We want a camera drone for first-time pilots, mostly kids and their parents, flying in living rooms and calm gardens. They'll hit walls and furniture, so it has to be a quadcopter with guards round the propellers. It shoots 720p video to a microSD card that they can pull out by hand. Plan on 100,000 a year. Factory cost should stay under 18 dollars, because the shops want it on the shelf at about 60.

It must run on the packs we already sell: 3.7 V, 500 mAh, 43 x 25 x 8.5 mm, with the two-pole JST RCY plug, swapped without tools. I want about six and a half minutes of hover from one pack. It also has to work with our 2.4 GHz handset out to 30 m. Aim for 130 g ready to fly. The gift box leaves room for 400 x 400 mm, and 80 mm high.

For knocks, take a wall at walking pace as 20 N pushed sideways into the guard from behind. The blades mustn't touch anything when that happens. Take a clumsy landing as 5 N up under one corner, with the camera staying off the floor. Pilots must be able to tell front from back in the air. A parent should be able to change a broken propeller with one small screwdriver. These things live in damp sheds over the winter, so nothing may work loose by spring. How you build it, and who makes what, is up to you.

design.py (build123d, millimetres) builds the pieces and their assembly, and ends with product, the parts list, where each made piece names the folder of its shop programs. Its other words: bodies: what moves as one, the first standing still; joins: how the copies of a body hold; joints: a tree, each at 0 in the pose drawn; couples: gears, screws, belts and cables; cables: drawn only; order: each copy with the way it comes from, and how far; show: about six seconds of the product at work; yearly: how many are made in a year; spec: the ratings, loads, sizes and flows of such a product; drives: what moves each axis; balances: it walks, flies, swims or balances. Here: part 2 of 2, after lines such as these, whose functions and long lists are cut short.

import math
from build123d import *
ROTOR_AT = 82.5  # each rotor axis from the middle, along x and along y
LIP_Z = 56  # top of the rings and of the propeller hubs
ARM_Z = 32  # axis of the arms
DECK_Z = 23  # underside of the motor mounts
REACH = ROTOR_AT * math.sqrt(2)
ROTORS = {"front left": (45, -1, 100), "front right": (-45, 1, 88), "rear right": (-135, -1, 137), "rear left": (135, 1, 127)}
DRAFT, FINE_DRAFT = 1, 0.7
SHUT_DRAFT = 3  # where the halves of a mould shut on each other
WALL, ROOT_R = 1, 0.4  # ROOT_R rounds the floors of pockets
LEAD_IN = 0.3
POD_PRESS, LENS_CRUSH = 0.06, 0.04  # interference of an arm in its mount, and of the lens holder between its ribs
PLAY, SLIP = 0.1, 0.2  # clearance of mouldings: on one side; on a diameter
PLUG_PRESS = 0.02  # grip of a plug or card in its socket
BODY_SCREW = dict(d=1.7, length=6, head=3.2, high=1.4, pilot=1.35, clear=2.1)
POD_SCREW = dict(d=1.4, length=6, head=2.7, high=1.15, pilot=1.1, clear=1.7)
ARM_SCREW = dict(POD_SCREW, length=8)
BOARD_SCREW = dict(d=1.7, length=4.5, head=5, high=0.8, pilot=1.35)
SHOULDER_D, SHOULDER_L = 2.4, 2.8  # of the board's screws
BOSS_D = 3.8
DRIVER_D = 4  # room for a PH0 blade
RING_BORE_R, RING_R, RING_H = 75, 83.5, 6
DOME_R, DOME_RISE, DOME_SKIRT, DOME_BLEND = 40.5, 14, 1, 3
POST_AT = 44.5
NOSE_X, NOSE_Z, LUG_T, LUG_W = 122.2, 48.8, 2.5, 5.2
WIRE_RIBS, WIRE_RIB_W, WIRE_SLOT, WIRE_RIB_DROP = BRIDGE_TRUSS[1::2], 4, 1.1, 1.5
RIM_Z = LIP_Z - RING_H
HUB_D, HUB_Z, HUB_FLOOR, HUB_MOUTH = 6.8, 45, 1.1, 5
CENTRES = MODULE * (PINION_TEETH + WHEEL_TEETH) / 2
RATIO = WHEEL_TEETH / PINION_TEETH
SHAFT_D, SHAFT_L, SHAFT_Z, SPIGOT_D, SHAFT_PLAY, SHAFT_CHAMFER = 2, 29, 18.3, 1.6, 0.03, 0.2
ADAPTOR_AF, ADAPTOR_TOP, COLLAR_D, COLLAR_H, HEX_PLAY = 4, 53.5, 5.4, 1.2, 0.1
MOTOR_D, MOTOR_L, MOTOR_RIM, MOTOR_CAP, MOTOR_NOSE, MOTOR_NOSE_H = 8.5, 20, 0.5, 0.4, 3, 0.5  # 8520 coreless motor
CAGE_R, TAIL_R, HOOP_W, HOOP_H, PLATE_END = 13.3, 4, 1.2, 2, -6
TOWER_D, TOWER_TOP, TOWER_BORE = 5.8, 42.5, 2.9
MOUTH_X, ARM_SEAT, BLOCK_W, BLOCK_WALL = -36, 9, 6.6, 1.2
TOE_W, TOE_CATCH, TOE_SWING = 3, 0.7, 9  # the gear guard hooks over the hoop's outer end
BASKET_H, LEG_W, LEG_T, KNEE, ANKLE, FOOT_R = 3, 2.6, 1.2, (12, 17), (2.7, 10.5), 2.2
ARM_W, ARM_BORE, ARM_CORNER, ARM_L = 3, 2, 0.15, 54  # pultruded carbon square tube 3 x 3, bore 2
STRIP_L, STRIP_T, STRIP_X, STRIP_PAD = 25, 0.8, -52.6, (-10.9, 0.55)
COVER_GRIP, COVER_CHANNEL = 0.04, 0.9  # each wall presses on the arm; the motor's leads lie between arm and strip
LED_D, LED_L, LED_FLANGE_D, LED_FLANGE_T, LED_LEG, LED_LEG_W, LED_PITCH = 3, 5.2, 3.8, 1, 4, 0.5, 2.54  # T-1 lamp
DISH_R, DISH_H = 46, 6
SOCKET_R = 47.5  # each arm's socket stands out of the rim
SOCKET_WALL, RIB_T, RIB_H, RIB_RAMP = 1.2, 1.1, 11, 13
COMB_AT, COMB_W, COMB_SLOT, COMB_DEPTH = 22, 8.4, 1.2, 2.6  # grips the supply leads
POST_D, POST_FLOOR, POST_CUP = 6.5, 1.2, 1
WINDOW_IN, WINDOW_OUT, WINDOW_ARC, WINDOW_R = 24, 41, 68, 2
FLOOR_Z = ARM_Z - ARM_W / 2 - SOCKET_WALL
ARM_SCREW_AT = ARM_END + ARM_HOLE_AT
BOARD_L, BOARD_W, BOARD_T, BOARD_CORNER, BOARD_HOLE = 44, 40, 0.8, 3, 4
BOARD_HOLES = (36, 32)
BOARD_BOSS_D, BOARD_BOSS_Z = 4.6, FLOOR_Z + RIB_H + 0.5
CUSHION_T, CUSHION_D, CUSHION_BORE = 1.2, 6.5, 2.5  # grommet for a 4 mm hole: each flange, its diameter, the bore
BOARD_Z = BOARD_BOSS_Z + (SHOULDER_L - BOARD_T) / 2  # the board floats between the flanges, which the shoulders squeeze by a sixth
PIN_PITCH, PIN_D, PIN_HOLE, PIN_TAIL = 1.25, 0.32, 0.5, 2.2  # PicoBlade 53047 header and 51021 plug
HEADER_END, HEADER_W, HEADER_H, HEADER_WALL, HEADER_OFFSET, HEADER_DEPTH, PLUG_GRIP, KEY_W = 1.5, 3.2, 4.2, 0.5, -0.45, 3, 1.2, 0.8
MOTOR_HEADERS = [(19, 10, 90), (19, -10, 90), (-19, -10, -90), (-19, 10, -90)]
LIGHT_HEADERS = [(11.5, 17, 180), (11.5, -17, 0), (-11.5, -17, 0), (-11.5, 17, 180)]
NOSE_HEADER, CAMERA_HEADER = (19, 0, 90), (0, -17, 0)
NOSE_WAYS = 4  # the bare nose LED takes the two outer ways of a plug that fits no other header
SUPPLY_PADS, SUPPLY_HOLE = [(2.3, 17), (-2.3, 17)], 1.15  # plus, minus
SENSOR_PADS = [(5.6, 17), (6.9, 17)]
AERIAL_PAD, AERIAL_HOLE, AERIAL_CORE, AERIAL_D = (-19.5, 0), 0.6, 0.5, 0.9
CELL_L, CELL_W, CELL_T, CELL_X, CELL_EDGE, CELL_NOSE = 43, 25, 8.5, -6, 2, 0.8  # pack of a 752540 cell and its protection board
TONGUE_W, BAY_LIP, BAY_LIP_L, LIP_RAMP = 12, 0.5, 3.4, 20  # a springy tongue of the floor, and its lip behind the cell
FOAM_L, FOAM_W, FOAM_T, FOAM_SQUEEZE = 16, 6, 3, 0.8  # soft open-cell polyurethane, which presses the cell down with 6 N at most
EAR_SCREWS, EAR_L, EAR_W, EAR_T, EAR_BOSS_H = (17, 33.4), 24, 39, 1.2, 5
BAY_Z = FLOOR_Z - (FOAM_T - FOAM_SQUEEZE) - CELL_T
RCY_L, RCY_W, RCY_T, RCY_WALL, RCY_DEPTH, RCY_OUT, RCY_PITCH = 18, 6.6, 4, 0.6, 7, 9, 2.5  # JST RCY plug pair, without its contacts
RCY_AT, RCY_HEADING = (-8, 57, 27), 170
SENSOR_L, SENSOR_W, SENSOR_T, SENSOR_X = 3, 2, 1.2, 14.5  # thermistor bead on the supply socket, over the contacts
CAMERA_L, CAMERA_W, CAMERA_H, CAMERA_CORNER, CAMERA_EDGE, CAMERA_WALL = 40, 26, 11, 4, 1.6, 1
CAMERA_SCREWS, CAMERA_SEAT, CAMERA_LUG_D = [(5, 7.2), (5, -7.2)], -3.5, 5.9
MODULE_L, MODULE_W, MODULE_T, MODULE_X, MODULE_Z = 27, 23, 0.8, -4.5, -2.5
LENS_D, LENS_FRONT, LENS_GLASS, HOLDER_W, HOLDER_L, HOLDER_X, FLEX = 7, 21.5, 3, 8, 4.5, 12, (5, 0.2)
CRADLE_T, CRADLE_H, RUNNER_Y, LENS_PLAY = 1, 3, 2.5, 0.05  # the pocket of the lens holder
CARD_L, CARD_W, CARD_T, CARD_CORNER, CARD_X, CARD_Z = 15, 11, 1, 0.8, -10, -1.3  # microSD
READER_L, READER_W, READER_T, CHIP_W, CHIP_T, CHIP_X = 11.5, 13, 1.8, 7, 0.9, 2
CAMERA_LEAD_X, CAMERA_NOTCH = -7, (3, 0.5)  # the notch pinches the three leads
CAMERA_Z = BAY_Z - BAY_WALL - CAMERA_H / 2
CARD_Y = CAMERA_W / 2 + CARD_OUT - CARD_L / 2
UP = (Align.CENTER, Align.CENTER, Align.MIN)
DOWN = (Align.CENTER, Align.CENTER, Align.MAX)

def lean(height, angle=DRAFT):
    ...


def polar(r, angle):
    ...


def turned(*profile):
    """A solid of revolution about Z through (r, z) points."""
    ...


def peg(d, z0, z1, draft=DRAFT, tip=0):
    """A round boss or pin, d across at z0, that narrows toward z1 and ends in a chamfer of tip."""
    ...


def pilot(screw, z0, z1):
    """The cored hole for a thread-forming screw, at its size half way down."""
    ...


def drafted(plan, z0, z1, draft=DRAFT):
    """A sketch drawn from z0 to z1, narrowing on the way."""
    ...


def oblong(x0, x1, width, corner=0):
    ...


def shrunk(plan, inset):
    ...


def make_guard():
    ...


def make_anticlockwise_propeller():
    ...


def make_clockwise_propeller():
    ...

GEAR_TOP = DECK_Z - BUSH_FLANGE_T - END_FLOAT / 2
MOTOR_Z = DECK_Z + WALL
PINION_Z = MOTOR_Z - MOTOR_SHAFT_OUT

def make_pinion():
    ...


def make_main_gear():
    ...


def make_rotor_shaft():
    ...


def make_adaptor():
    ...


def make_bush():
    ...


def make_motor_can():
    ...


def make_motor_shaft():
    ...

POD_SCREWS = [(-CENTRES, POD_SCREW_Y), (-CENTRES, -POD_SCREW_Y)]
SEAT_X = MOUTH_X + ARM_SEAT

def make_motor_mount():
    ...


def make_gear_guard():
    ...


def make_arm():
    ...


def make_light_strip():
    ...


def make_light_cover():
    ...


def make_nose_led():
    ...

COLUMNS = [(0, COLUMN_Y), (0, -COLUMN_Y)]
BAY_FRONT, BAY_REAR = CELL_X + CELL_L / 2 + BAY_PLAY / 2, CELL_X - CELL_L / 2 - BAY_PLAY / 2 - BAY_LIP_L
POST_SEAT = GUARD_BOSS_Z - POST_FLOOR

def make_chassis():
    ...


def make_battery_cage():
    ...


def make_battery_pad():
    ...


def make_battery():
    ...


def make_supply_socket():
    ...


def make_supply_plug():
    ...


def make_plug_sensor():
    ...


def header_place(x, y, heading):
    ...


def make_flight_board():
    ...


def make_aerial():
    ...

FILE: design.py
def make_board_cushion():
    """A grommet, as it is before the screw squeezes it; the board lies in its groove, on z = 0."""
    with BuildPart() as cushion:
        with Locations((0, 0, -CUSHION_T / 2), (0, 0, BOARD_T + CUSHION_T / 2)):
            Cylinder(CUSHION_D / 2, CUSHION_T)
        fillet(cushion.edges().filter_by(GeomType.CIRCLE), ROOT_R)
        Cylinder(BOARD_HOLE / 2, BOARD_T, align=UP)
        Hole(CUSHION_BORE / 2)
    return cushion.part


def header_pocket(ways, grow=0):
    length = (ways - 1) * PIN_PITCH + 2 * (HEADER_END - HEADER_WALL)
    with BuildSketch() as pocket:
        with Locations((0, -HEADER_OFFSET)):
            Rectangle(length + grow, HEADER_W - 2 * HEADER_WALL + grow)
            Rectangle(KEY_W, HEADER_W / 2, align=(Align.CENTER, Align.MIN))
    return pocket.sketch


def make_header(ways):
    with BuildPart() as header:
        with Locations((0, -HEADER_OFFSET)):
            Box((ways - 1) * PIN_PITCH + 2 * HEADER_END, HEADER_W, HEADER_H, align=UP)
        add(drafted(header_pocket(ways), HEADER_H, HEADER_H - HEADER_DEPTH, 0), mode=Mode.SUBTRACT)
        with GridLocations(PIN_PITCH, 0, ways, 1):
            Cylinder(PIN_D / 2, PIN_TAIL, align=DOWN)
    return header.part


def make_plug(ways):
    with BuildPart() as plug:
        add(drafted(header_pocket(ways, PLUG_PRESS), HEADER_H, HEADER_H - HEADER_DEPTH, 0))
        with Locations((0, -HEADER_OFFSET, HEADER_H)):
            Box((ways - 1) * PIN_PITCH + 2 * HEADER_END, HEADER_W, PLUG_GRIP, align=UP)
    return plug.part


# ---------------------------------------------------------------- camera; z = 0 is the seam of its shells


def camera_half(side, inset=0):
    with BuildPart() as half:
        plan = oblong(inset - CAMERA_L / 2, CAMERA_L / 2 - inset, CAMERA_W - 2 * inset, CAMERA_CORNER - inset)
        add(drafted(plan, 0, side * (CAMERA_H / 2 - inset), SHUT_DRAFT))  # the core shuts off the openings in these walls
        fillet(half.faces().sort_by(Axis.Z)[-(side > 0)].edges(), CAMERA_EDGE - inset)
    return half.part


def lens_seat():
    with BuildPart() as room:
        with BuildSketch(Plane.YZ.offset(HOLDER_X + HOLDER_L)):
            Circle((LENS_D + SLIP) / 2)
        extrude(amount=CAMERA_L / 2)
    return room.part


def camera_shell(side):
    with BuildPart() as shell:
        add(camera_half(side))
        add(camera_half(side, CAMERA_WALL), mode=Mode.SUBTRACT)
        add(lens_seat(), mode=Mode.SUBTRACT)
    return shell.part


def lens_runners(side, crush=0):
    """Two low ribs of a shell, on which the lens holder lies flat."""
    with BuildPart() as runners:
        with Locations((0, RUNNER_Y), (0, -RUNNER_Y)):
            add(drafted(oblong(HOLDER_X - PLAY, HOLDER_X + HOLDER_L + PLAY, CRADLE_T), side * (CAMERA_H / 2 - CAMERA_WALL), side * (HOLDER_W / 2 - crush), 0))
    return runners.part


def lens_cradle():
    """A wall round the foot of the lens holder, with a lead-in, and notched for the ribbon."""
    floor, pocket = CAMERA_WALL - CAMERA_H / 2, oblong(HOLDER_X - LENS_PLAY, HOLDER_X + HOLDER_L + LENS_PLAY, HOLDER_W + 2 * LENS_PLAY)
    with BuildPart() as cradle:
        add(drafted(shrunk(pocket, -CRADLE_T - PLAY), floor, floor + CRADLE_H))
        add(drafted(pocket, floor, floor + CRADLE_H, 0), mode=Mode.SUBTRACT)
        chamfer(cradle.faces().sort_by(Axis.Z)[-1].inner_wires()[0].edges(), LEAD_IN / 2)
        with Locations((HOLDER_X, 0, MODULE_Z)):
            Box(4 * CRADLE_T, FLEX[0] + WALL, CRADLE_H, align=UP, mode=Mode.SUBTRACT)
    return cradle.part


def make_camera_lid():
    top, seat = CAMERA_H / 2, MODULE_Z + MODULE_T
    with BuildPart() as lid:
        add(camera_shell(1))
        with Locations(*COLUMNS):
            add(peg(CAMERA_LUG_D, 0, top))
            add(peg(DRIVER_D + 2 * lean(top), 0, top - EAR_T), mode=Mode.SUBTRACT)
            add(peg(BODY_SCREW["clear"], top - EAR_T, top, 0), mode=Mode.SUBTRACT)
        with Locations(*CAMERA_SCREWS):
            add(peg(BOSS_D, top - CAMERA_WALL, seat, FINE_DRAFT))
            add(pilot(BODY_SCREW, seat, top - CAMERA_WALL), mode=Mode.SUBTRACT)
        with Locations((CAMERA_LEAD_X, -CAMERA_W / 2, 0)):
            Box(CAMERA_NOTCH[0], 4 * CAMERA_WALL, CAMERA_NOTCH[1], align=UP, mode=Mode.SUBTRACT)
        side, end = (size / 2 - 1.5 * CAMERA_WALL - PLAY for size in (CAMERA_W, CAMERA_L))
        with Locations(*((x * CAMERA_L / 3, y * side) for x, y in ((1, 1), (1, -1), (-1, -1))), Pos(-end, CAMERA_W / 4) * Rot(0, 0, 90)):  # tongues that locate inside the tray
            add(drafted(oblong(-WALL, WALL, CAMERA_WALL), top - CAMERA_WALL / 2 - PLAY, -WALL, FINE_DRAFT))
        add(lens_runners(1, LENS_CRUSH))
    return lid.part


def camera_recess():
    return peg(DRIVER_D + 2 * lean(CAMERA_H / 2 + CAMERA_SEAT), -CAMERA_H / 2, CAMERA_SEAT)


def make_camera_tray():
    floor = CAMERA_WALL - CAMERA_H / 2
    with BuildPart() as tray:
        add(camera_shell(-1))
        with Locations(*CAMERA_SCREWS):
            add(peg(CAMERA_LUG_D, floor, MODULE_Z))
            add(camera_recess(), mode=Mode.SUBTRACT)
            add(peg(BODY_SCREW["clear"], CAMERA_SEAT, MODULE_Z, 0), mode=Mode.SUBTRACT)
        with Locations((CARD_X, 0)):  # rib under the card reader
            add(drafted(oblong(-RIB_T / 2, RIB_T / 2, MODULE_W - 6 * WALL), floor, MODULE_Z))
        add(lens_cradle())
        add(lens_runners(-1))
        add(lens_seat(), mode=Mode.SUBTRACT)
        with Locations((CARD_X, CAMERA_W / 2, CARD_Z - LEAD_IN)):  # microSD slot
            Box(CARD_W + 2 * LEAD_IN, 4 * CAMERA_WALL, CAMERA_H, align=UP, mode=Mode.SUBTRACT)
    return tray.part


def make_camera_module():
    top = MODULE_Z + MODULE_T
    with BuildPart() as module:
        with BuildSketch(Plane.XY.offset(MODULE_Z)):
            with Locations((MODULE_X, 0)):
                RectangleRounded(MODULE_L, MODULE_W, WINDOW_R)
            with Locations(*CAMERA_SCREWS):
                Circle(BODY_SCREW["clear"] / 2, mode=Mode.SUBTRACT)
        extrude(amount=MODULE_T)
        with Locations((CHIP_X, 0, top)):
            Box(CHIP_W, CHIP_W, CHIP_T, align=UP)
        with Locations((CARD_X, (MODULE_W - READER_L) / 2, top)):
            Box(READER_W, READER_L, READER_T, align=UP)
        with Locations((HOLDER_X, 0, top)):  # ribbon to the image sensor
            Box(HOLDER_X - CHIP_X - CHIP_W / 2 - WALL, *FLEX, align=(Align.MAX, Align.CENTER, Align.MIN))
        with Locations((CARD_X, CARD_Y, CARD_Z)):
            Box(CARD_W - PLUG_PRESS, CARD_L, CARD_T, align=UP, mode=Mode.SUBTRACT)
    return module.part


def make_camera_lens():
    with BuildPart() as lens:
        with BuildSketch(Plane.YZ.offset(HOLDER_X)):
            Rectangle(HOLDER_W, HOLDER_W)
        extrude(amount=HOLDER_L)
        with BuildSketch(Plane.YZ.offset(HOLDER_X)):
            Circle(LENS_D / 2)
        extrude(amount=LENS_FRONT - HOLDER_X)
        chamfer(lens.faces().sort_by(Axis.X)[-1].edges(), LEAD_IN)
        with BuildSketch(Plane.YZ.offset(LENS_FRONT)):
            Circle(LENS_GLASS / 2 + LEAD_IN * 2)
        extrude(amount=-2 * LEAD_IN, taper=45, mode=Mode.SUBTRACT)
    return lens.part


def make_card():
    with BuildPart() as card:
        Box(CARD_L, CARD_W, CARD_T, align=UP)
        fillet(card.edges().filter_by(Axis.Z), CARD_CORNER)
    return card.part


def make_screw(d, length, head, high, shoulder=0, **_):
    neck = [(SHOULDER_D / 2, 0), (SHOULDER_D / 2, shoulder)] if shoulder else []
    top = shoulder + high
    with BuildPart() as screw:
        add(turned((0, -length), (0.15, -length), (d / 2, 0.8 * d - length), (d / 2, 0), *neck, (head / 2, shoulder), (head / 2, top), (0, top)))
        fillet(screw.edges().group_by(Axis.Z)[-1], high / 2)
        with Locations((0, 0, top)):
            with PolarLocations(0, 2, 0, 180):  # cross recess
                Box(head * 0.55, d / 4, high, mode=Mode.SUBTRACT)
    return screw.part


# ---------------------------------------------------------------- places

FLIP = Rot(180, 0, 0)
PODS = [Pos(*polar(REACH, heading)) * Rot(0, 0, heading) for heading, _, _ in ROTORS.values()]
HUBS = [Pos(*polar(REACH, heading)) * Rot(0, 0, blades) for heading, _, blades in ROTORS.values()]
MOTOR = Pos(-CENTRES, 0, MOTOR_Z) * FLIP
STRIP = Pos(STRIP_X, 0, ARM_Z - ARM_W / 2 - COVER_CHANNEL) * FLIP
BOARD_TOP = Pos(0, 0, BOARD_Z + BOARD_T)
TWO_WAYS = [BOARD_TOP * header_place(*header) for header in (*MOTOR_HEADERS, *LIGHT_HEADERS)]
THREE_WAY = BOARD_TOP * header_place(*CAMERA_HEADER)
FOUR_WAY = BOARD_TOP * header_place(*NOSE_HEADER)
NOSE = Pos(NOSE_X - LED_FLANGE_T, 0, NOSE_Z) * Rot(0, 90, 0) * Rot(0, 0, 90)
CAMERA = Pos(0, 0, CAMERA_Z)
RCY = Pos(*RCY_AT) * Rot(0, 0, RCY_HEADING)
BOARD_BOSSES = [Pos(x * BOARD_HOLES[0] / 2, y * BOARD_HOLES[1] / 2) for x in (1, -1) for y in (1, -1)]

if __name__ == "__main__":
    mount, gear_guard, arm, bush = make_motor_mount(), make_gear_guard(), make_arm(), make_bush()
    can, motor_shaft, pinion, gear = make_motor_can(), make_motor_shaft(), make_pinion(), make_main_gear()
    shaft, adaptor = make_rotor_shaft(), make_adaptor()
    clockwise, anticlockwise = make_clockwise_propeller(), make_anticlockwise_propeller()
    strip, cover, cushion = make_light_strip(), make_light_cover(), make_board_cushion()
    header, plug = make_header(2), make_plug(2)
    body_screw, pod_screw, arm_screw = make_screw(**BODY_SCREW), make_screw(**POD_SCREW), make_screw(**ARM_SCREW)
    board_screw = make_screw(**BOARD_SCREW, shoulder=SHOULDER_L)
    assembly = Compound(children=[
        Location() * make_chassis(),  # Chassis-1
        Location() * make_guard(),  # Guard-1
        NOSE * make_nose_led(),  # Nose LED-1
        *[pod * Pos(SEAT_X, 0, ARM_Z) * arm for pod in PODS],  # Arm
        *[pod * mount for pod in PODS],  # Motor mount
        *[pod * gear_guard for pod in PODS],  # Gear guard
        *[pod * Pos(0, 0, TOWER_TOP) * bush for pod in PODS],  # Bush
        *[pod * Pos(0, 0, DECK_Z) * FLIP * bush for pod in PODS],  # Bush
        *[pod * MOTOR * can for pod in PODS],  # Motor can
        *[pod * MOTOR * motor_shaft for pod in PODS],  # Motor shaft
        *[pod * Pos(-CENTRES, 0, PINION_Z) * Rot(0, 0, 180) * pinion for pod in PODS],  # Pinion
        *[pod * Pos(0, 0, GEAR_TOP) * gear for pod in PODS],  # Main gear
        *[pod * Pos(0, 0, SHAFT_Z) * shaft for pod in PODS],  # Rotor shaft
        *[hub * adaptor for hub in HUBS],  # Propeller adaptor
        HUBS[0] * clockwise,  # Blue clockwise propeller-1
        HUBS[1] * anticlockwise,  # Blue anticlockwise propeller-1
        HUBS[2] * clockwise,  # Black clockwise propeller-1
        HUBS[3] * anticlockwise,  # Black anticlockwise propeller-1
        *[hub * Pos(0, 0, ADAPTOR_TOP + HUB_FLOOR) * pod_screw for hub in HUBS],  # Pod screw
        *[pod * Pos(*at, DECK_Z - BASKET_H) * FLIP * pod_screw for pod in PODS for at in POD_SCREWS],  # Pod screw
        *[pod * Pos(ARM_SCREW_AT - REACH, 0, FLOOR_Z) * FLIP * arm_screw for pod in PODS],  # Arm screw
        *[pod * STRIP * strip for pod in PODS[:2]],  # Front light strip
        *[pod * STRIP * strip for pod in PODS[2:]],  # Rear light strip
        *[pod * Pos(STRIP_X, 0, ARM_Z) * cover for pod in PODS],  # Light cover
        *[boss * Pos(0, 0, BOARD_Z) * cushion for boss in BOARD_BOSSES],  # Board cushion
        Pos(0, 0, BOARD_Z) * make_flight_board(),  # Flight board-1
        BOARD_TOP * Pos(*AERIAL_PAD) * make_aerial(),  # Aerial-1
        *[place * header for place in TWO_WAYS],  # Two-way header
        *[place * plug for place in TWO_WAYS],  # Two-way plug
        THREE_WAY * make_header(3),  # Three-way header-1
        THREE_WAY * make_plug(3),  # Three-way plug-1
        FOUR_WAY * make_header(NOSE_WAYS),  # Four-way header-1
        FOUR_WAY * make_plug(NOSE_WAYS),  # Four-way plug-1
        Location() * make_battery_cage(),  # Battery cage-1
        Pos(CELL_X, 0, FLOOR_Z - FOAM_T) * Rot(0, 0, 90) * make_battery_pad(),  # Battery pad-1
        Pos(CELL_X, 0, BAY_Z) * make_battery(),  # Battery-1
        RCY * make_supply_socket(),  # Supply socket-1
        RCY * Pos(SENSOR_X, 0, RCY_T / 2) * make_plug_sensor(),  # Plug sensor-1
        RCY * Pos(RCY_L, 0) * make_supply_plug(),  # Battery plug-1
        CAMERA * make_camera_lid(),  # Camera lid-1
        CAMERA * make_camera_tray(),  # Camera tray-1
        CAMERA * make_camera_module(),  # Camera module-1
        CAMERA * make_camera_lens(),  # Camera lens-1
        CAMERA * Pos(CARD_X, CARD_Y, CARD_Z) * Rot(0, 0, 90) * make_card(),  # Memory card-1
        *[boss * Pos(0, 0, BOARD_BOSS_Z) * board_screw for boss in BOARD_BOSSES],  # Board screw
        *[Pos(x * EAR_SCREWS[0] / 2, y * EAR_SCREWS[1] / 2, FLOOR_Z - EAR_T) * FLIP * body_screw for x in (1, -1) for y in (1, -1)],  # Body screw
        *[CAMERA * Pos(*at, CAMERA_SEAT) * FLIP * body_screw for at in CAMERA_SCREWS],  # Body screw
        *[CAMERA * Pos(*at, CAMERA_H / 2 - EAR_T) * FLIP * body_screw for at in COLUMNS],  # Body screw
        *[Pos(*polar(POST_AT, 90 * k), POST_SEAT) * FLIP * body_screw for k in range(4)],  # Body screw
    ])

# ---------------------------------------------------------------- wiring

MOTOR_WIRE, LIGHT_WIRE, SUPPLY_WIRE, SENSOR_WIRE = 0.8, 0.6, 1.4, 0.5
RISE, SINK, AHEAD, ASTERN = (0, 0, 1), (0, 0, -1), (1, 0, 0), (-1, 0, 0)
PLUG_TOP, SLACK_R = HEADER_H + PLUG_GRIP, 10
RISER = (30.5, 10)  # where an arm's leads rise through a window: along the arm from the middle, and aside


def via(place, point, way):
    """A cable's point and direction, given in the coordinates of a place."""
    at, ahead = ((place * Pos(*p)).position for p in (point, [a + b for a, b in zip(point, way)]))
    return ["airframe", [round(v, 2) for v in at], [round(v, 3) for v in (ahead - at).normalized()]]


def into_plug(place, pin, ways, start):
    """From a rising point over an arch, and down into one way of a plug."""
    end = via(place, ((pin - (ways - 1) / 2) * PIN_PITCH, 0, PLUG_TOP), SINK)
    (x0, y0, z0), (x1, y1, z1) = start[1], end[1]
    span = math.hypot(x1 - x0, y1 - y0)
    return [start, via(Pos(), ((x0 + x1) / 2, (y0 + y1) / 2, max(z0, z1) + span * 0.45), (x1 - x0, y1 - y0, 0)), end]


def to_board(pod, header, pin, y, z):
    """From under an arm's socket, aside past its screw, up through the window that is nearest the header, and into the plug."""
    side = math.copysign(1, (pod.inverse() * header).position.Y)
    x, rise = SOCKET_R - REACH, (RISER[0] - REACH + side * y, side * RISER[1] + y)
    return [via(pod, (x - 1, y, z), ASTERN), via(pod, (x - 9 + side * y, side * 5.5 + y, z), (-1, side, 0)), via(pod, (*rise, FLOOR_Z + 3), RISE),
            *into_plug(header, pin, 2, via(pod, (*rise, BOARD_Z + PLUG_TOP), RISE))]


def motor_lead(k, pin):
    """Down the mount's well, and under the arm inside the light's cover: every way is open to the plug, which stays on."""
    pod, y, cap, well = PODS[k], 2 * pin - 1, MOTOR_Z + MOTOR_L - MOTOR_CAP, SEAT_X + 5
    apart, under, inside = y * 0.45, FLOOR_Z - MOTOR_WIRE * 0.7, ARM_Z - (ARM_W + COVER_CHANNEL) / 2
    return [via(pod, (-CENTRES, y * 1.7, cap), RISE), via(pod, (-CENTRES - 3.5, y * 1.1, cap + 2.9), ASTERN), via(pod, (well, y * 0.5, cap - 2), SINK),
            via(pod, (well, apart, ARM_Z - 1), SINK), via(pod, (SEAT_X + WALL, apart, under - WALL), ASTERN), via(pod, (MOUTH_X + WALL / 2, apart, under), (-1, 0, 0.1)),
            *(via(pod, (STRIP_X + end * STRIP_L / 2, apart, inside), ASTERN) for end in (1, -1)), *to_board(pod, TWO_WAYS[k], pin, apart, under)]


def light_lead(k, pin):
    pod, y = PODS[k], (2 * pin - 1) * STRIP_PAD[1]
    under = STRIP.position.Z - STRIP_T - LIGHT_WIRE / 2 - PLAY
    return [via(pod, (STRIP_X + STRIP_PAD[0], y, under), ASTERN), *to_board(pod, TWO_WAYS[4 + k], pin, y, under - LIGHT_WIRE * 0.7)]


def nose_lead(pin):
    """It lies in a loop under the dome, so that the guard lifts far enough to reach its plug."""
    y, z = 2 * pin - 1, RIM_Z - WIRE_RIB_DROP / 2
    slots = [via(Pos(), (x, y * LIGHT_WIRE / 2, z), ASTERN) for x in WIRE_RIBS[::-1]]
    loop = [via(Pos(), (*polar(SLACK_R, angle), LIP_Z + 3 + y * LIGHT_WIRE / 2), (*polar(1, angle + 90), 0)) for angle in (90, 180, 270)]
    return [via(NOSE, (y * LED_PITCH / 2, 0, -LED_LEG), SINK), *slots, via(Pos(), (POST_AT, y * (POST_D / 2 + 1), z), ASTERN),
            via(Pos(), (DOME_R - 7, 5 + y * LIGHT_WIRE / 2, RIM_Z + 2), (-1, 0.2, 0.4)), *loop,
            *(via(FOUR_WAY, (y * (NOSE_WAYS - 1) * PIN_PITCH / 2, 0, PLUG_TOP + above), SINK) for above in (3, 0))]


def camera_lead(pin):
    x, out = CAMERA_LEAD_X + (pin - 1) * 0.8, WINDOW_IN + 3
    return [via(CAMERA, (x, 2 - MODULE_W / 2, MODULE_Z + MODULE_T), RISE), via(CAMERA, (x, 2 - MODULE_W / 2 - 2.4, CAMERA_NOTCH[1] / 2), (0, -1, 0)),
            via(CAMERA, (x, -CAMERA_W / 2 - 2, CAMERA_NOTCH[1] / 2), (0, -1, 0)), via(Pos(), (x + 2, -out, FLOOR_Z - 3), RISE),
            *into_plug(THREE_WAY, pin, 3, via(Pos(), (x + 4, -out, BOARD_Z + PLUG_TOP), RISE))]


def supply_lead(pin):
    (x, y), side = SUPPLY_PADS[pin], 1 - 2 * pin
    return [via(Pos(), (x, y, BOARD_Z), SINK), via(Pos(), (x, COMB_AT, FLOOR_Z + DISH_H - COMB_DEPTH + SUPPLY_WIRE / 2), (0, 1, -0.1)), via(Pos(), (x + 1, WINDOW_OUT - 1, RCY_AT[2]), (0.15, 1, 0)),
            via(Pos(), (POST_D / 2 + 2 + side, DISH_R + 1, RCY_AT[2]), (0, 1, 0)), via(RCY, (0, -side * RCY_PITCH / 2, 0), AHEAD)]


def sensor_lead(pin):
    """Past the comb, down through the window, and over the supply leads to the bead on their socket."""
    (x, y), z, aside, top = SENSOR_PADS[pin], FLOOR_Z - 1, 0.5 - pin, (RCY_T + SENSOR_T) / 2
    return [via(Pos(), (x, y, BOARD_Z), SINK), via(Pos(), (x, COMB_AT, FLOOR_Z + DISH_H), (0, 1, -0.5)), via(Pos(), (x + 1, WINDOW_OUT - 1, z), (0.15, 1, 0)),
            via(Pos(), (x + 1.5, DISH_R + 1, z), (0, 1, 0)), via(RCY, (0, aside, top), AHEAD), via(RCY, (SENSOR_X - SENSOR_L / 2, aside, top), AHEAD)]


def battery_lead(pin):
    side, z = 1 - 2 * pin, BAY_Z + CELL_T / 2
    return [via(Pos(), (CELL_X - CELL_L / 2, 4 - side, z), ASTERN), via(Pos(), (BAY_REAR - 7 - side, 16, z), (-0.3, 1, 0)),
            via(Pos(), (-DISH_R - side, DISH_R + 6, z + 1), (-0.1, 1, 0.1)), via(RCY, (RCY_L + RCY_OUT, -side * RCY_PITCH / 2, 0), ASTERN)]


def cable(d, colour, through):
    return {"d": d, "finish": f"{colour} plastic", "through": through}


# ---------------------------------------------------------------- order of assembly

PROPELLERS = ["Blue clockwise propeller-1", "Blue anticlockwise propeller-1", "Black clockwise propeller-1", "Black anticlockwise propeller-1"]
STRIPS = ["Front light strip-1", "Front light strip-2", "Rear light strip-1", "Rear light strip-2"]


def copies(name, first, last):
    return [f"{name}-{n}" for n in range(first, last + 1)]


def put(what, way=None, travel=15):
    step = {"put": [what] if isinstance(what, str) else what}
    return {**step, "from": list(way), "travel": travel} if way else step


def pod_steps(n, heading):
    outward = (*polar(1, heading), 0)
    inward = [-v for v in outward]
    toe = {"at": [*polar(REACH + CAGE_R, heading), DECK_Z + HOOP_H], "axis": [*polar(1, heading - 90), 0], "angle": TOE_SWING}
    return [
        {"group": f"spindle {n}", "steps": [put(f"Main gear-{n}"), put(f"Rotor shaft-{n}", RISE)]},
        {"group": f"motor {n}", "steps": [put([f"Motor can-{n}", f"Motor shaft-{n}"]), put(f"Pinion-{n}", SINK)]},
        {"group": f"pod {n}", "steps": [
            put(f"Motor mount-{n}"), put(f"Bush-{n}", RISE), put(f"Bush-{n + 4}", SINK), put(f"@spindle {n}", SINK, 35), put(f"Propeller adaptor-{n}", RISE),
            put(f"@motor {n}", RISE, 30),  # its plug drops through the well
            {**put(f"Gear guard-{n}"), "turn": toe, "path": [[*polar(TOE_CATCH + LEAD_IN, heading), 0], [0, 0, -15]]},
            put(copies("Pod screw", 2 * n + 3, 2 * n + 4), SINK, 25),
            put(f"Arm-{n}", inward)]},
        put(f"@pod {n}", outward, 20),
        put(f"Arm screw-{n}", SINK),
        {"group": f"light {n}", "steps": [put(f"Light cover-{n}"), put(STRIPS[n - 1], inward, 35)]},
        put(f"@light {n}", SINK)]  # over the motor's leads

def pod_joins(n):
    pressed = [("Bush", n, "Motor mount"), ("Bush", n + 4, "Motor mount"), ("Motor can", n, "Motor mount"),
               ("Pinion", n, "Motor shaft"), ("Main gear", n, "Rotor shaft"), ("Propeller adaptor", n, "Rotor shaft")]
    return [*([f"{a}-{k}", f"{b}-{n}", "press"] for a, k, b in pressed), [f"Motor can-{n}", f"Motor mount-{n}", "snap"],
            [f"Arm-{n}", f"Motor mount-{n}", "press"],
            [STRIPS[n - 1], f"Light cover-{n}", "glue"],  # a drop of clear glue in one groove of the slot only: the walls must stay free to spread over the arm
            [f"Light cover-{n}", f"Arm-{n}", "snap"]]


def spin(*turns, seconds):
    return {"move": {f"{name} rotor": 360 * turn for name, turn in zip(ROTORS, turns)}, "seconds": seconds, "steady": True}


def made(folder, material, finish):
    return {"folder": folder, "material": material, "finish": finish}


def bought(name, material, finish, grams):
    return {"bought": name, "material": material, "finish": finish, "grams": grams}


ON_BOARD = [*copies("Two-way header", 1, 8), "Three-way header-1", "Four-way header-1", "Aerial-1"]
NUMBERED = list(enumerate(ROTORS.items(), 1))
MOTOR_NAME = "coreless motor 8.5 x 20, shaft 1, 3.7 V, 53000 rpm"  # two of each sense, with plugged leads of 150
CAMERA_NAME = "720p camera module with microSD recorder, 3.7 V 0.7 W"
BLACK, BLUE, WHITE = "#1c1b1b plastic", "#0b9cc4 plastic", "white plastic"

product = {
    "name": "Camera quadcopter with ring guard",
    "yearly": 100000,
    "pieces": {
        "Guard": made("guard", "PP", BLACK),
        "Chassis": made("chassis", "ABS", BLACK),
        "Battery cage": made("battery_cage", "ABS", BLACK),
        "Battery pad": made("battery_pad", "foam", "dark grey foam"),
        "Motor mount": made("motor_mount", "PA6", BLACK),
        "Gear guard": made("gear_guard", "PA6", BLACK),
        "Pinion": bought("brass motor pinion, module 0.4, 9 teeth, 3.5 wide, press bore for a shaft of 1", "brass", "brass", 0.3),
        "Main gear": made("main_gear", "acetal (POM)", WHITE),
        "Rotor shaft": made("rotor_shaft", "stainless steel 304", "stainless steel"),
        "Propeller adaptor": made("adaptor", "acetal (POM)", BLACK),
        "Blue clockwise propeller": made("clockwise_propeller", "PP", BLUE),
        "Blue anticlockwise propeller": made("anticlockwise_propeller", "PP", BLUE),
        "Black clockwise propeller": made("clockwise_propeller", "PP", BLACK),
        "Black anticlockwise propeller": made("anticlockwise_propeller", "PP", BLACK),
        "Light cover": made("light_cover", "PC", "clear"),
        "Front light strip": made("front_light_strip", "FR4", "black"),
        "Rear light strip": made("rear_light_strip", "FR4", "black"),
        "Flight board": made("flight_board", "FR4", "green"),
        "Camera lid": made("camera_lid", "ABS", BLACK),
        "Camera tray": made("camera_tray", "ABS", BLACK),
        "Arm": bought("pultruded carbon square tube 3 x 3, bore 2, cut to 54 and cross-drilled 1.5", "carbon fibre", "#262626 plastic", 0.49),
        "Board cushion": bought("silicone grommet for a 4 mm hole, 4 x 2.5, 0.8 mm panel, 30 Shore A", "silicone", "grey rubber", 0.08),
        "Bush": bought("flanged sintered bush 2 x 3.5 x 3, flange 4.5 x 0.5", "sintered bronze, oil-soaked", "bronze", 0.14),
        "Motor can": bought(MOTOR_NAME, "steel, nickel plated", "nickel", 5.47),
        "Motor shaft": bought(MOTOR_NAME, "stainless steel", "steel", 0.18),
        "Nose LED": {"bought": "LED 3", "finish": "clear"},
        "Aerial": bought("insulated solid copper wire 0.5, cut to 33 and stripped", "copper", "grey plastic", 0.07),
        "Two-way header": bought("PicoBlade header, 2 ways, 1.25 pitch, upright, 2.5 A", "PA66", WHITE, 0.06),
        "Two-way plug": bought("PicoBlade plug, 2 ways, 1.25 pitch, crimped, 2.5 A", "PA66", WHITE, 0.05),
        "Three-way header": bought("PicoBlade header, 3 ways, 1.25 pitch, upright, 2 A", "PA66", WHITE, 0.08),
        "Three-way plug": bought("PicoBlade plug, 3 ways, 1.25 pitch, crimped, 2 A", "PA66", WHITE, 0.07),
        "Four-way header": bought("PicoBlade header, 4 ways, 1.25 pitch, upright, 2 A", "PA66", WHITE, 0.1),
        "Four-way plug": bought("PicoBlade plug, 4 ways, 1.25 pitch, outer ways crimped, 2 A", "PA66", WHITE, 0.07),
        "Battery": bought("lithium polymer battery 752540, 3.7 V 500 mAh 25 C, with protection board, 43 x 25 x 8.5 overall", "cell in foil and shrink sleeve", "black plastic", 14),
        "Supply socket": bought("JST RCY pin housing, 2 ways, on the board's leads", "PA66", "#8c1c1c plastic", 0.45),
        "Battery plug": bought("JST RCY plug, 2 ways, on the battery's leads", "PA66", "#3a1416 plastic", 0.35),
        "Plug sensor": bought("NTC thermistor 10 kOhm, epoxy bead 3 x 2 x 1.2, insulated leads of 80", "epoxy", "black plastic", 0.05),
        "Camera module": bought(CAMERA_NAME, "circuit board", "green", 2.4),
        "Camera lens": bought(CAMERA_NAME, "plastic and glass", "black plastic", 0.7),
        "Memory card": bought("microSD card 4 GB", "plastic", "black plastic", 0.25),
        "Body screw": {"bought": "TAPPING 1.7x6", "finish": "blackened steel"},
        "Board screw": {**bought("thread-forming shoulder screw 1.7 x 4.5, shoulder 2.4 x 2.8, head 5", "steel", "blackened steel", 0.28),
                        "threads": [{"male": True, "d": BOARD_SCREW["d"], "pitch": -0.7, "from": [0, 0, 0], "to": [0, 0, -BOARD_SCREW["length"]]}]},
        "Pod screw": {"bought": "TAPPING 1.4x6", "finish": "blackened steel"},
        "Arm screw": {"bought": "TAPPING 1.4x8", "finish": "blackened steel"},
    },
    "bodies": {
        "airframe": ["Chassis-1"],
        **{f"{name} rotor": [f"Main gear-{n}", f"Rotor shaft-{n}", f"Propeller adaptor-{n}", PROPELLERS[n - 1], f"Pod screw-{n}"] for n, (name, _) in NUMBERED},
        **{f"{name} armature": [f"Motor shaft-{n}", f"Pinion-{n}"] for n, (name, _) in NUMBERED},
    },
    "joins": [
        *(join for n, _ in NUMBERED for join in pod_joins(n)),
        *([part, "Flight board-1", "solder"] for part in ON_BOARD),
        # plugs and card are held by their spring contacts and pull out by hand
        *([f"Two-way plug-{n}", f"Two-way header-{n}", "press"] for n in range(1, 9)),
        ["Three-way plug-1", "Three-way header-1", "press"],
        ["Four-way plug-1", "Four-way header-1", "press"],
        ["Battery plug-1", "Supply socket-1", "press"],
        ["Plug sensor-1", "Supply socket-1", "glue"],
        ["Memory card-1", "Camera module-1", "press"],
        ["Camera lens-1", "Camera tray-1", "glue"],  # in its cradle; the lid's runners press it down
        ["Nose LED-1", "Guard-1", "snap"],
        ["Battery pad-1", "Chassis-1", "glue"],
    ],
    "joints": [
        *({"name": f"{name} rotor", "type": "hinge", "on": "airframe", "moves": f"{name} rotor", "at": [*polar(REACH, heading), TOWER_TOP], "axis": [0, 0, sense]}
          for name, (heading, sense, _) in ROTORS.items()),
        *({"name": f"{name} motor", "type": "hinge", "on": "airframe", "moves": f"{name} armature", "at": [*polar(REACH - CENTRES, heading), MOTOR_Z], "axis": [0, 0, sense]}
          for name, (heading, sense, _) in ROTORS.items()),
    ],
    "couples": [{"follows": f"{name} motor", "drive": f"{name} rotor", "ratio": -RATIO, "between": [f"Pinion-{n}", f"Main gear-{n}"]} for n, (name, _) in NUMBERED],
    # 0.66 mN m an ampere through 6 : 1 at 90%, less 0.1 A of losses: 1.7 A at full throttle, 2.5 A while speeding up.
    # A rotor hovers at 4,900 rpm and 3.6 mN m; on a charged cell it reaches about 6,100 rpm, and the four lift 220 g, 1.5 times the weight (calculated).
    "drives": [{"joint": f"{name} rotor", "by": [f"Motor can-{n}", f"Motor shaft-{n}"], "rated": 0.0054, "peak": 0.0085, "speed": 37000} for n, (name, _) in NUMBERED],
    "balances": True,
    # VBAT, 3.7 V, 3.9 A in hover, 7.2 A at full throttle and 10 A for a moment: battery, RCY plug pair, 22 AWG leads through the chassis's comb, the pads of J11.
    # The cell's protection board is the fuse, and the plug isolates it; there is no switch or stop button.
    # The red plug pair hangs on its leads, as on all toys of this size. Its data sheet gives 3 A without end; in a flight of seven minutes each 10 mOhm contact sheds 0.15 W.
    # Thermistor RT1 on its socket, by two leads to pads J13: U1 lands the craft when the plug reaches its limit, which tests with worn plugs must set.
    # +3V0, 3 V, 30 mA: regulator U4, for controller U1, inertial sensor U2, amplifiers U5 to U8 and receiver U3, whose wire aerial stands on J12.
    # Motors: low-side MOSFETs Q1 to Q4 with diodes D1 to D4 and shunts R13 to R16, headers J1 to J4, a pair of leads under each arm.
    # U5 to U8 amplify the shunts' voltages 50 times, to 1 V an ampere.
    # A blocked motor would draw 8.6 A. U1 reads each current every millisecond and lowers that motor's duty to keep it to 2.5 A; after 0.3 s at the limit it stops all four.
    # Lights, 0.14 A in all: MOSFET Q5, headers J5 to J8 and a pair of leads to each strip, four-way header J9, with R11 in series, and a pair to the nose LED.
    # Camera, 0.2 A: VBAT, trigger and ground on header J10, three leads. The drives have no brakes or encoders.
    "cables": [
        *(cable(MOTOR_WIRE, colour, motor_lead(n - 1, pin)) for n, (_, (_, sense, _)) in NUMBERED for pin, colour in enumerate(("red", "blue") if sense < 0 else ("white", "black"))),
        *(cable(LIGHT_WIRE, colour, light_lead(k, pin)) for k in range(4) for pin, colour in enumerate(("red", "black"))),
        *(cable(LIGHT_WIRE, colour, nose_lead(pin)) for pin, colour in enumerate(("red", "black"))),
        *(cable(LIGHT_WIRE, colour, camera_lead(pin)) for pin, colour in enumerate(("red", "yellow", "black"))),
        *(cable(SUPPLY_WIRE, colour, lead(pin)) for lead in (supply_lead, battery_lead) for pin, colour in enumerate(("red", "black"))),
        *(cable(SENSOR_WIRE, "grey", sensor_lead(pin)) for pin in (0, 1)),
    ],
    "order": [
        put("Chassis-1"),
        *(step for n, (_, (heading, _, _)) in NUMBERED for step in pod_steps(n, heading)),
        {"group": "board", "steps": [put("Flight board-1"), put(ON_BOARD, RISE), put(copies("Board cushion", 1, 4), RISE)]},
        put("@board", RISE, 20),
        put(copies("Board screw", 1, 4), RISE),
        put(copies("Two-way plug", 1, 8), RISE),
        {"group": "supply", "steps": [put("Supply socket-1"), put("Plug sensor-1", RISE)]},
        put("@supply", SINK, 30),  # it comes on the board's leads and is fed down through a window
        put("Battery pad-1", SINK),
        put("Battery cage-1", SINK, 30),
        put(copies("Body screw", 1, 4), SINK, 30),
        {"group": "camera", "steps": [put("Camera tray-1"), put(["Camera module-1", "Camera lens-1"], RISE), put("Camera lid-1", RISE), put(copies("Body screw", 5, 6), SINK)]},
        put("@camera", SINK, 20),
        put(copies("Body screw", 7, 8), SINK, 20),
        put(["Three-way plug-1", "Four-way plug-1"], RISE),
        {"group": "guard", "steps": [put("Guard-1"), put("Nose LED-1", SINK)]},
        put("@guard", RISE, 30),
        put(copies("Body screw", 9, 12), SINK, 50),
        put(PROPELLERS, RISE, 30),
        put(copies("Pod screw", 1, 4), RISE),
        put("Memory card-1", (0, 1, 0), 20),
        {"put": ["Battery-1"], "path": [[0, 0, BAY_LIP + PLAY], [-CELL_L - 10, 0, 0]]},
        put("Battery plug-1", (*polar(1, RCY_HEADING), 0), 10),
    ],
    "show": [
        {"light": True, "seconds": 0.4},
        spin(1, 1, 1, 1, seconds=0.8),
        spin(5, 5, 5, 5, seconds=1.2),
        spin(7, 7, 9, 9, seconds=1),
        spin(9, 11, 13, 11, seconds=1),
        spin(13, 13, 17, 13, seconds=1),
        spin(14, 14, 18, 14, seconds=0.8),
    ],
    "spec": {
        "grams": 130,
        "size": [332, 332, 70],
        "volts": 3.7,
        "watts": 13,
        "run_hours": 0.11,
        "loads": [
            *({"on": copy, "newtons": 5, "way": [0, 0, 1], "at": [*polar(REACH, heading), 0]}
              for copy, (heading, _, _) in zip(copies("Gear guard", 1, 4), ROTORS.values())),
            {"on": "Guard-1", "newtons": 20, "way": [1, 0, 0], "at": [-ROTOR_AT - RING_R, ROTOR_AT, RIM_Z + RING_H / 2]},  # a wall met at walking pace
        ],
    },
}
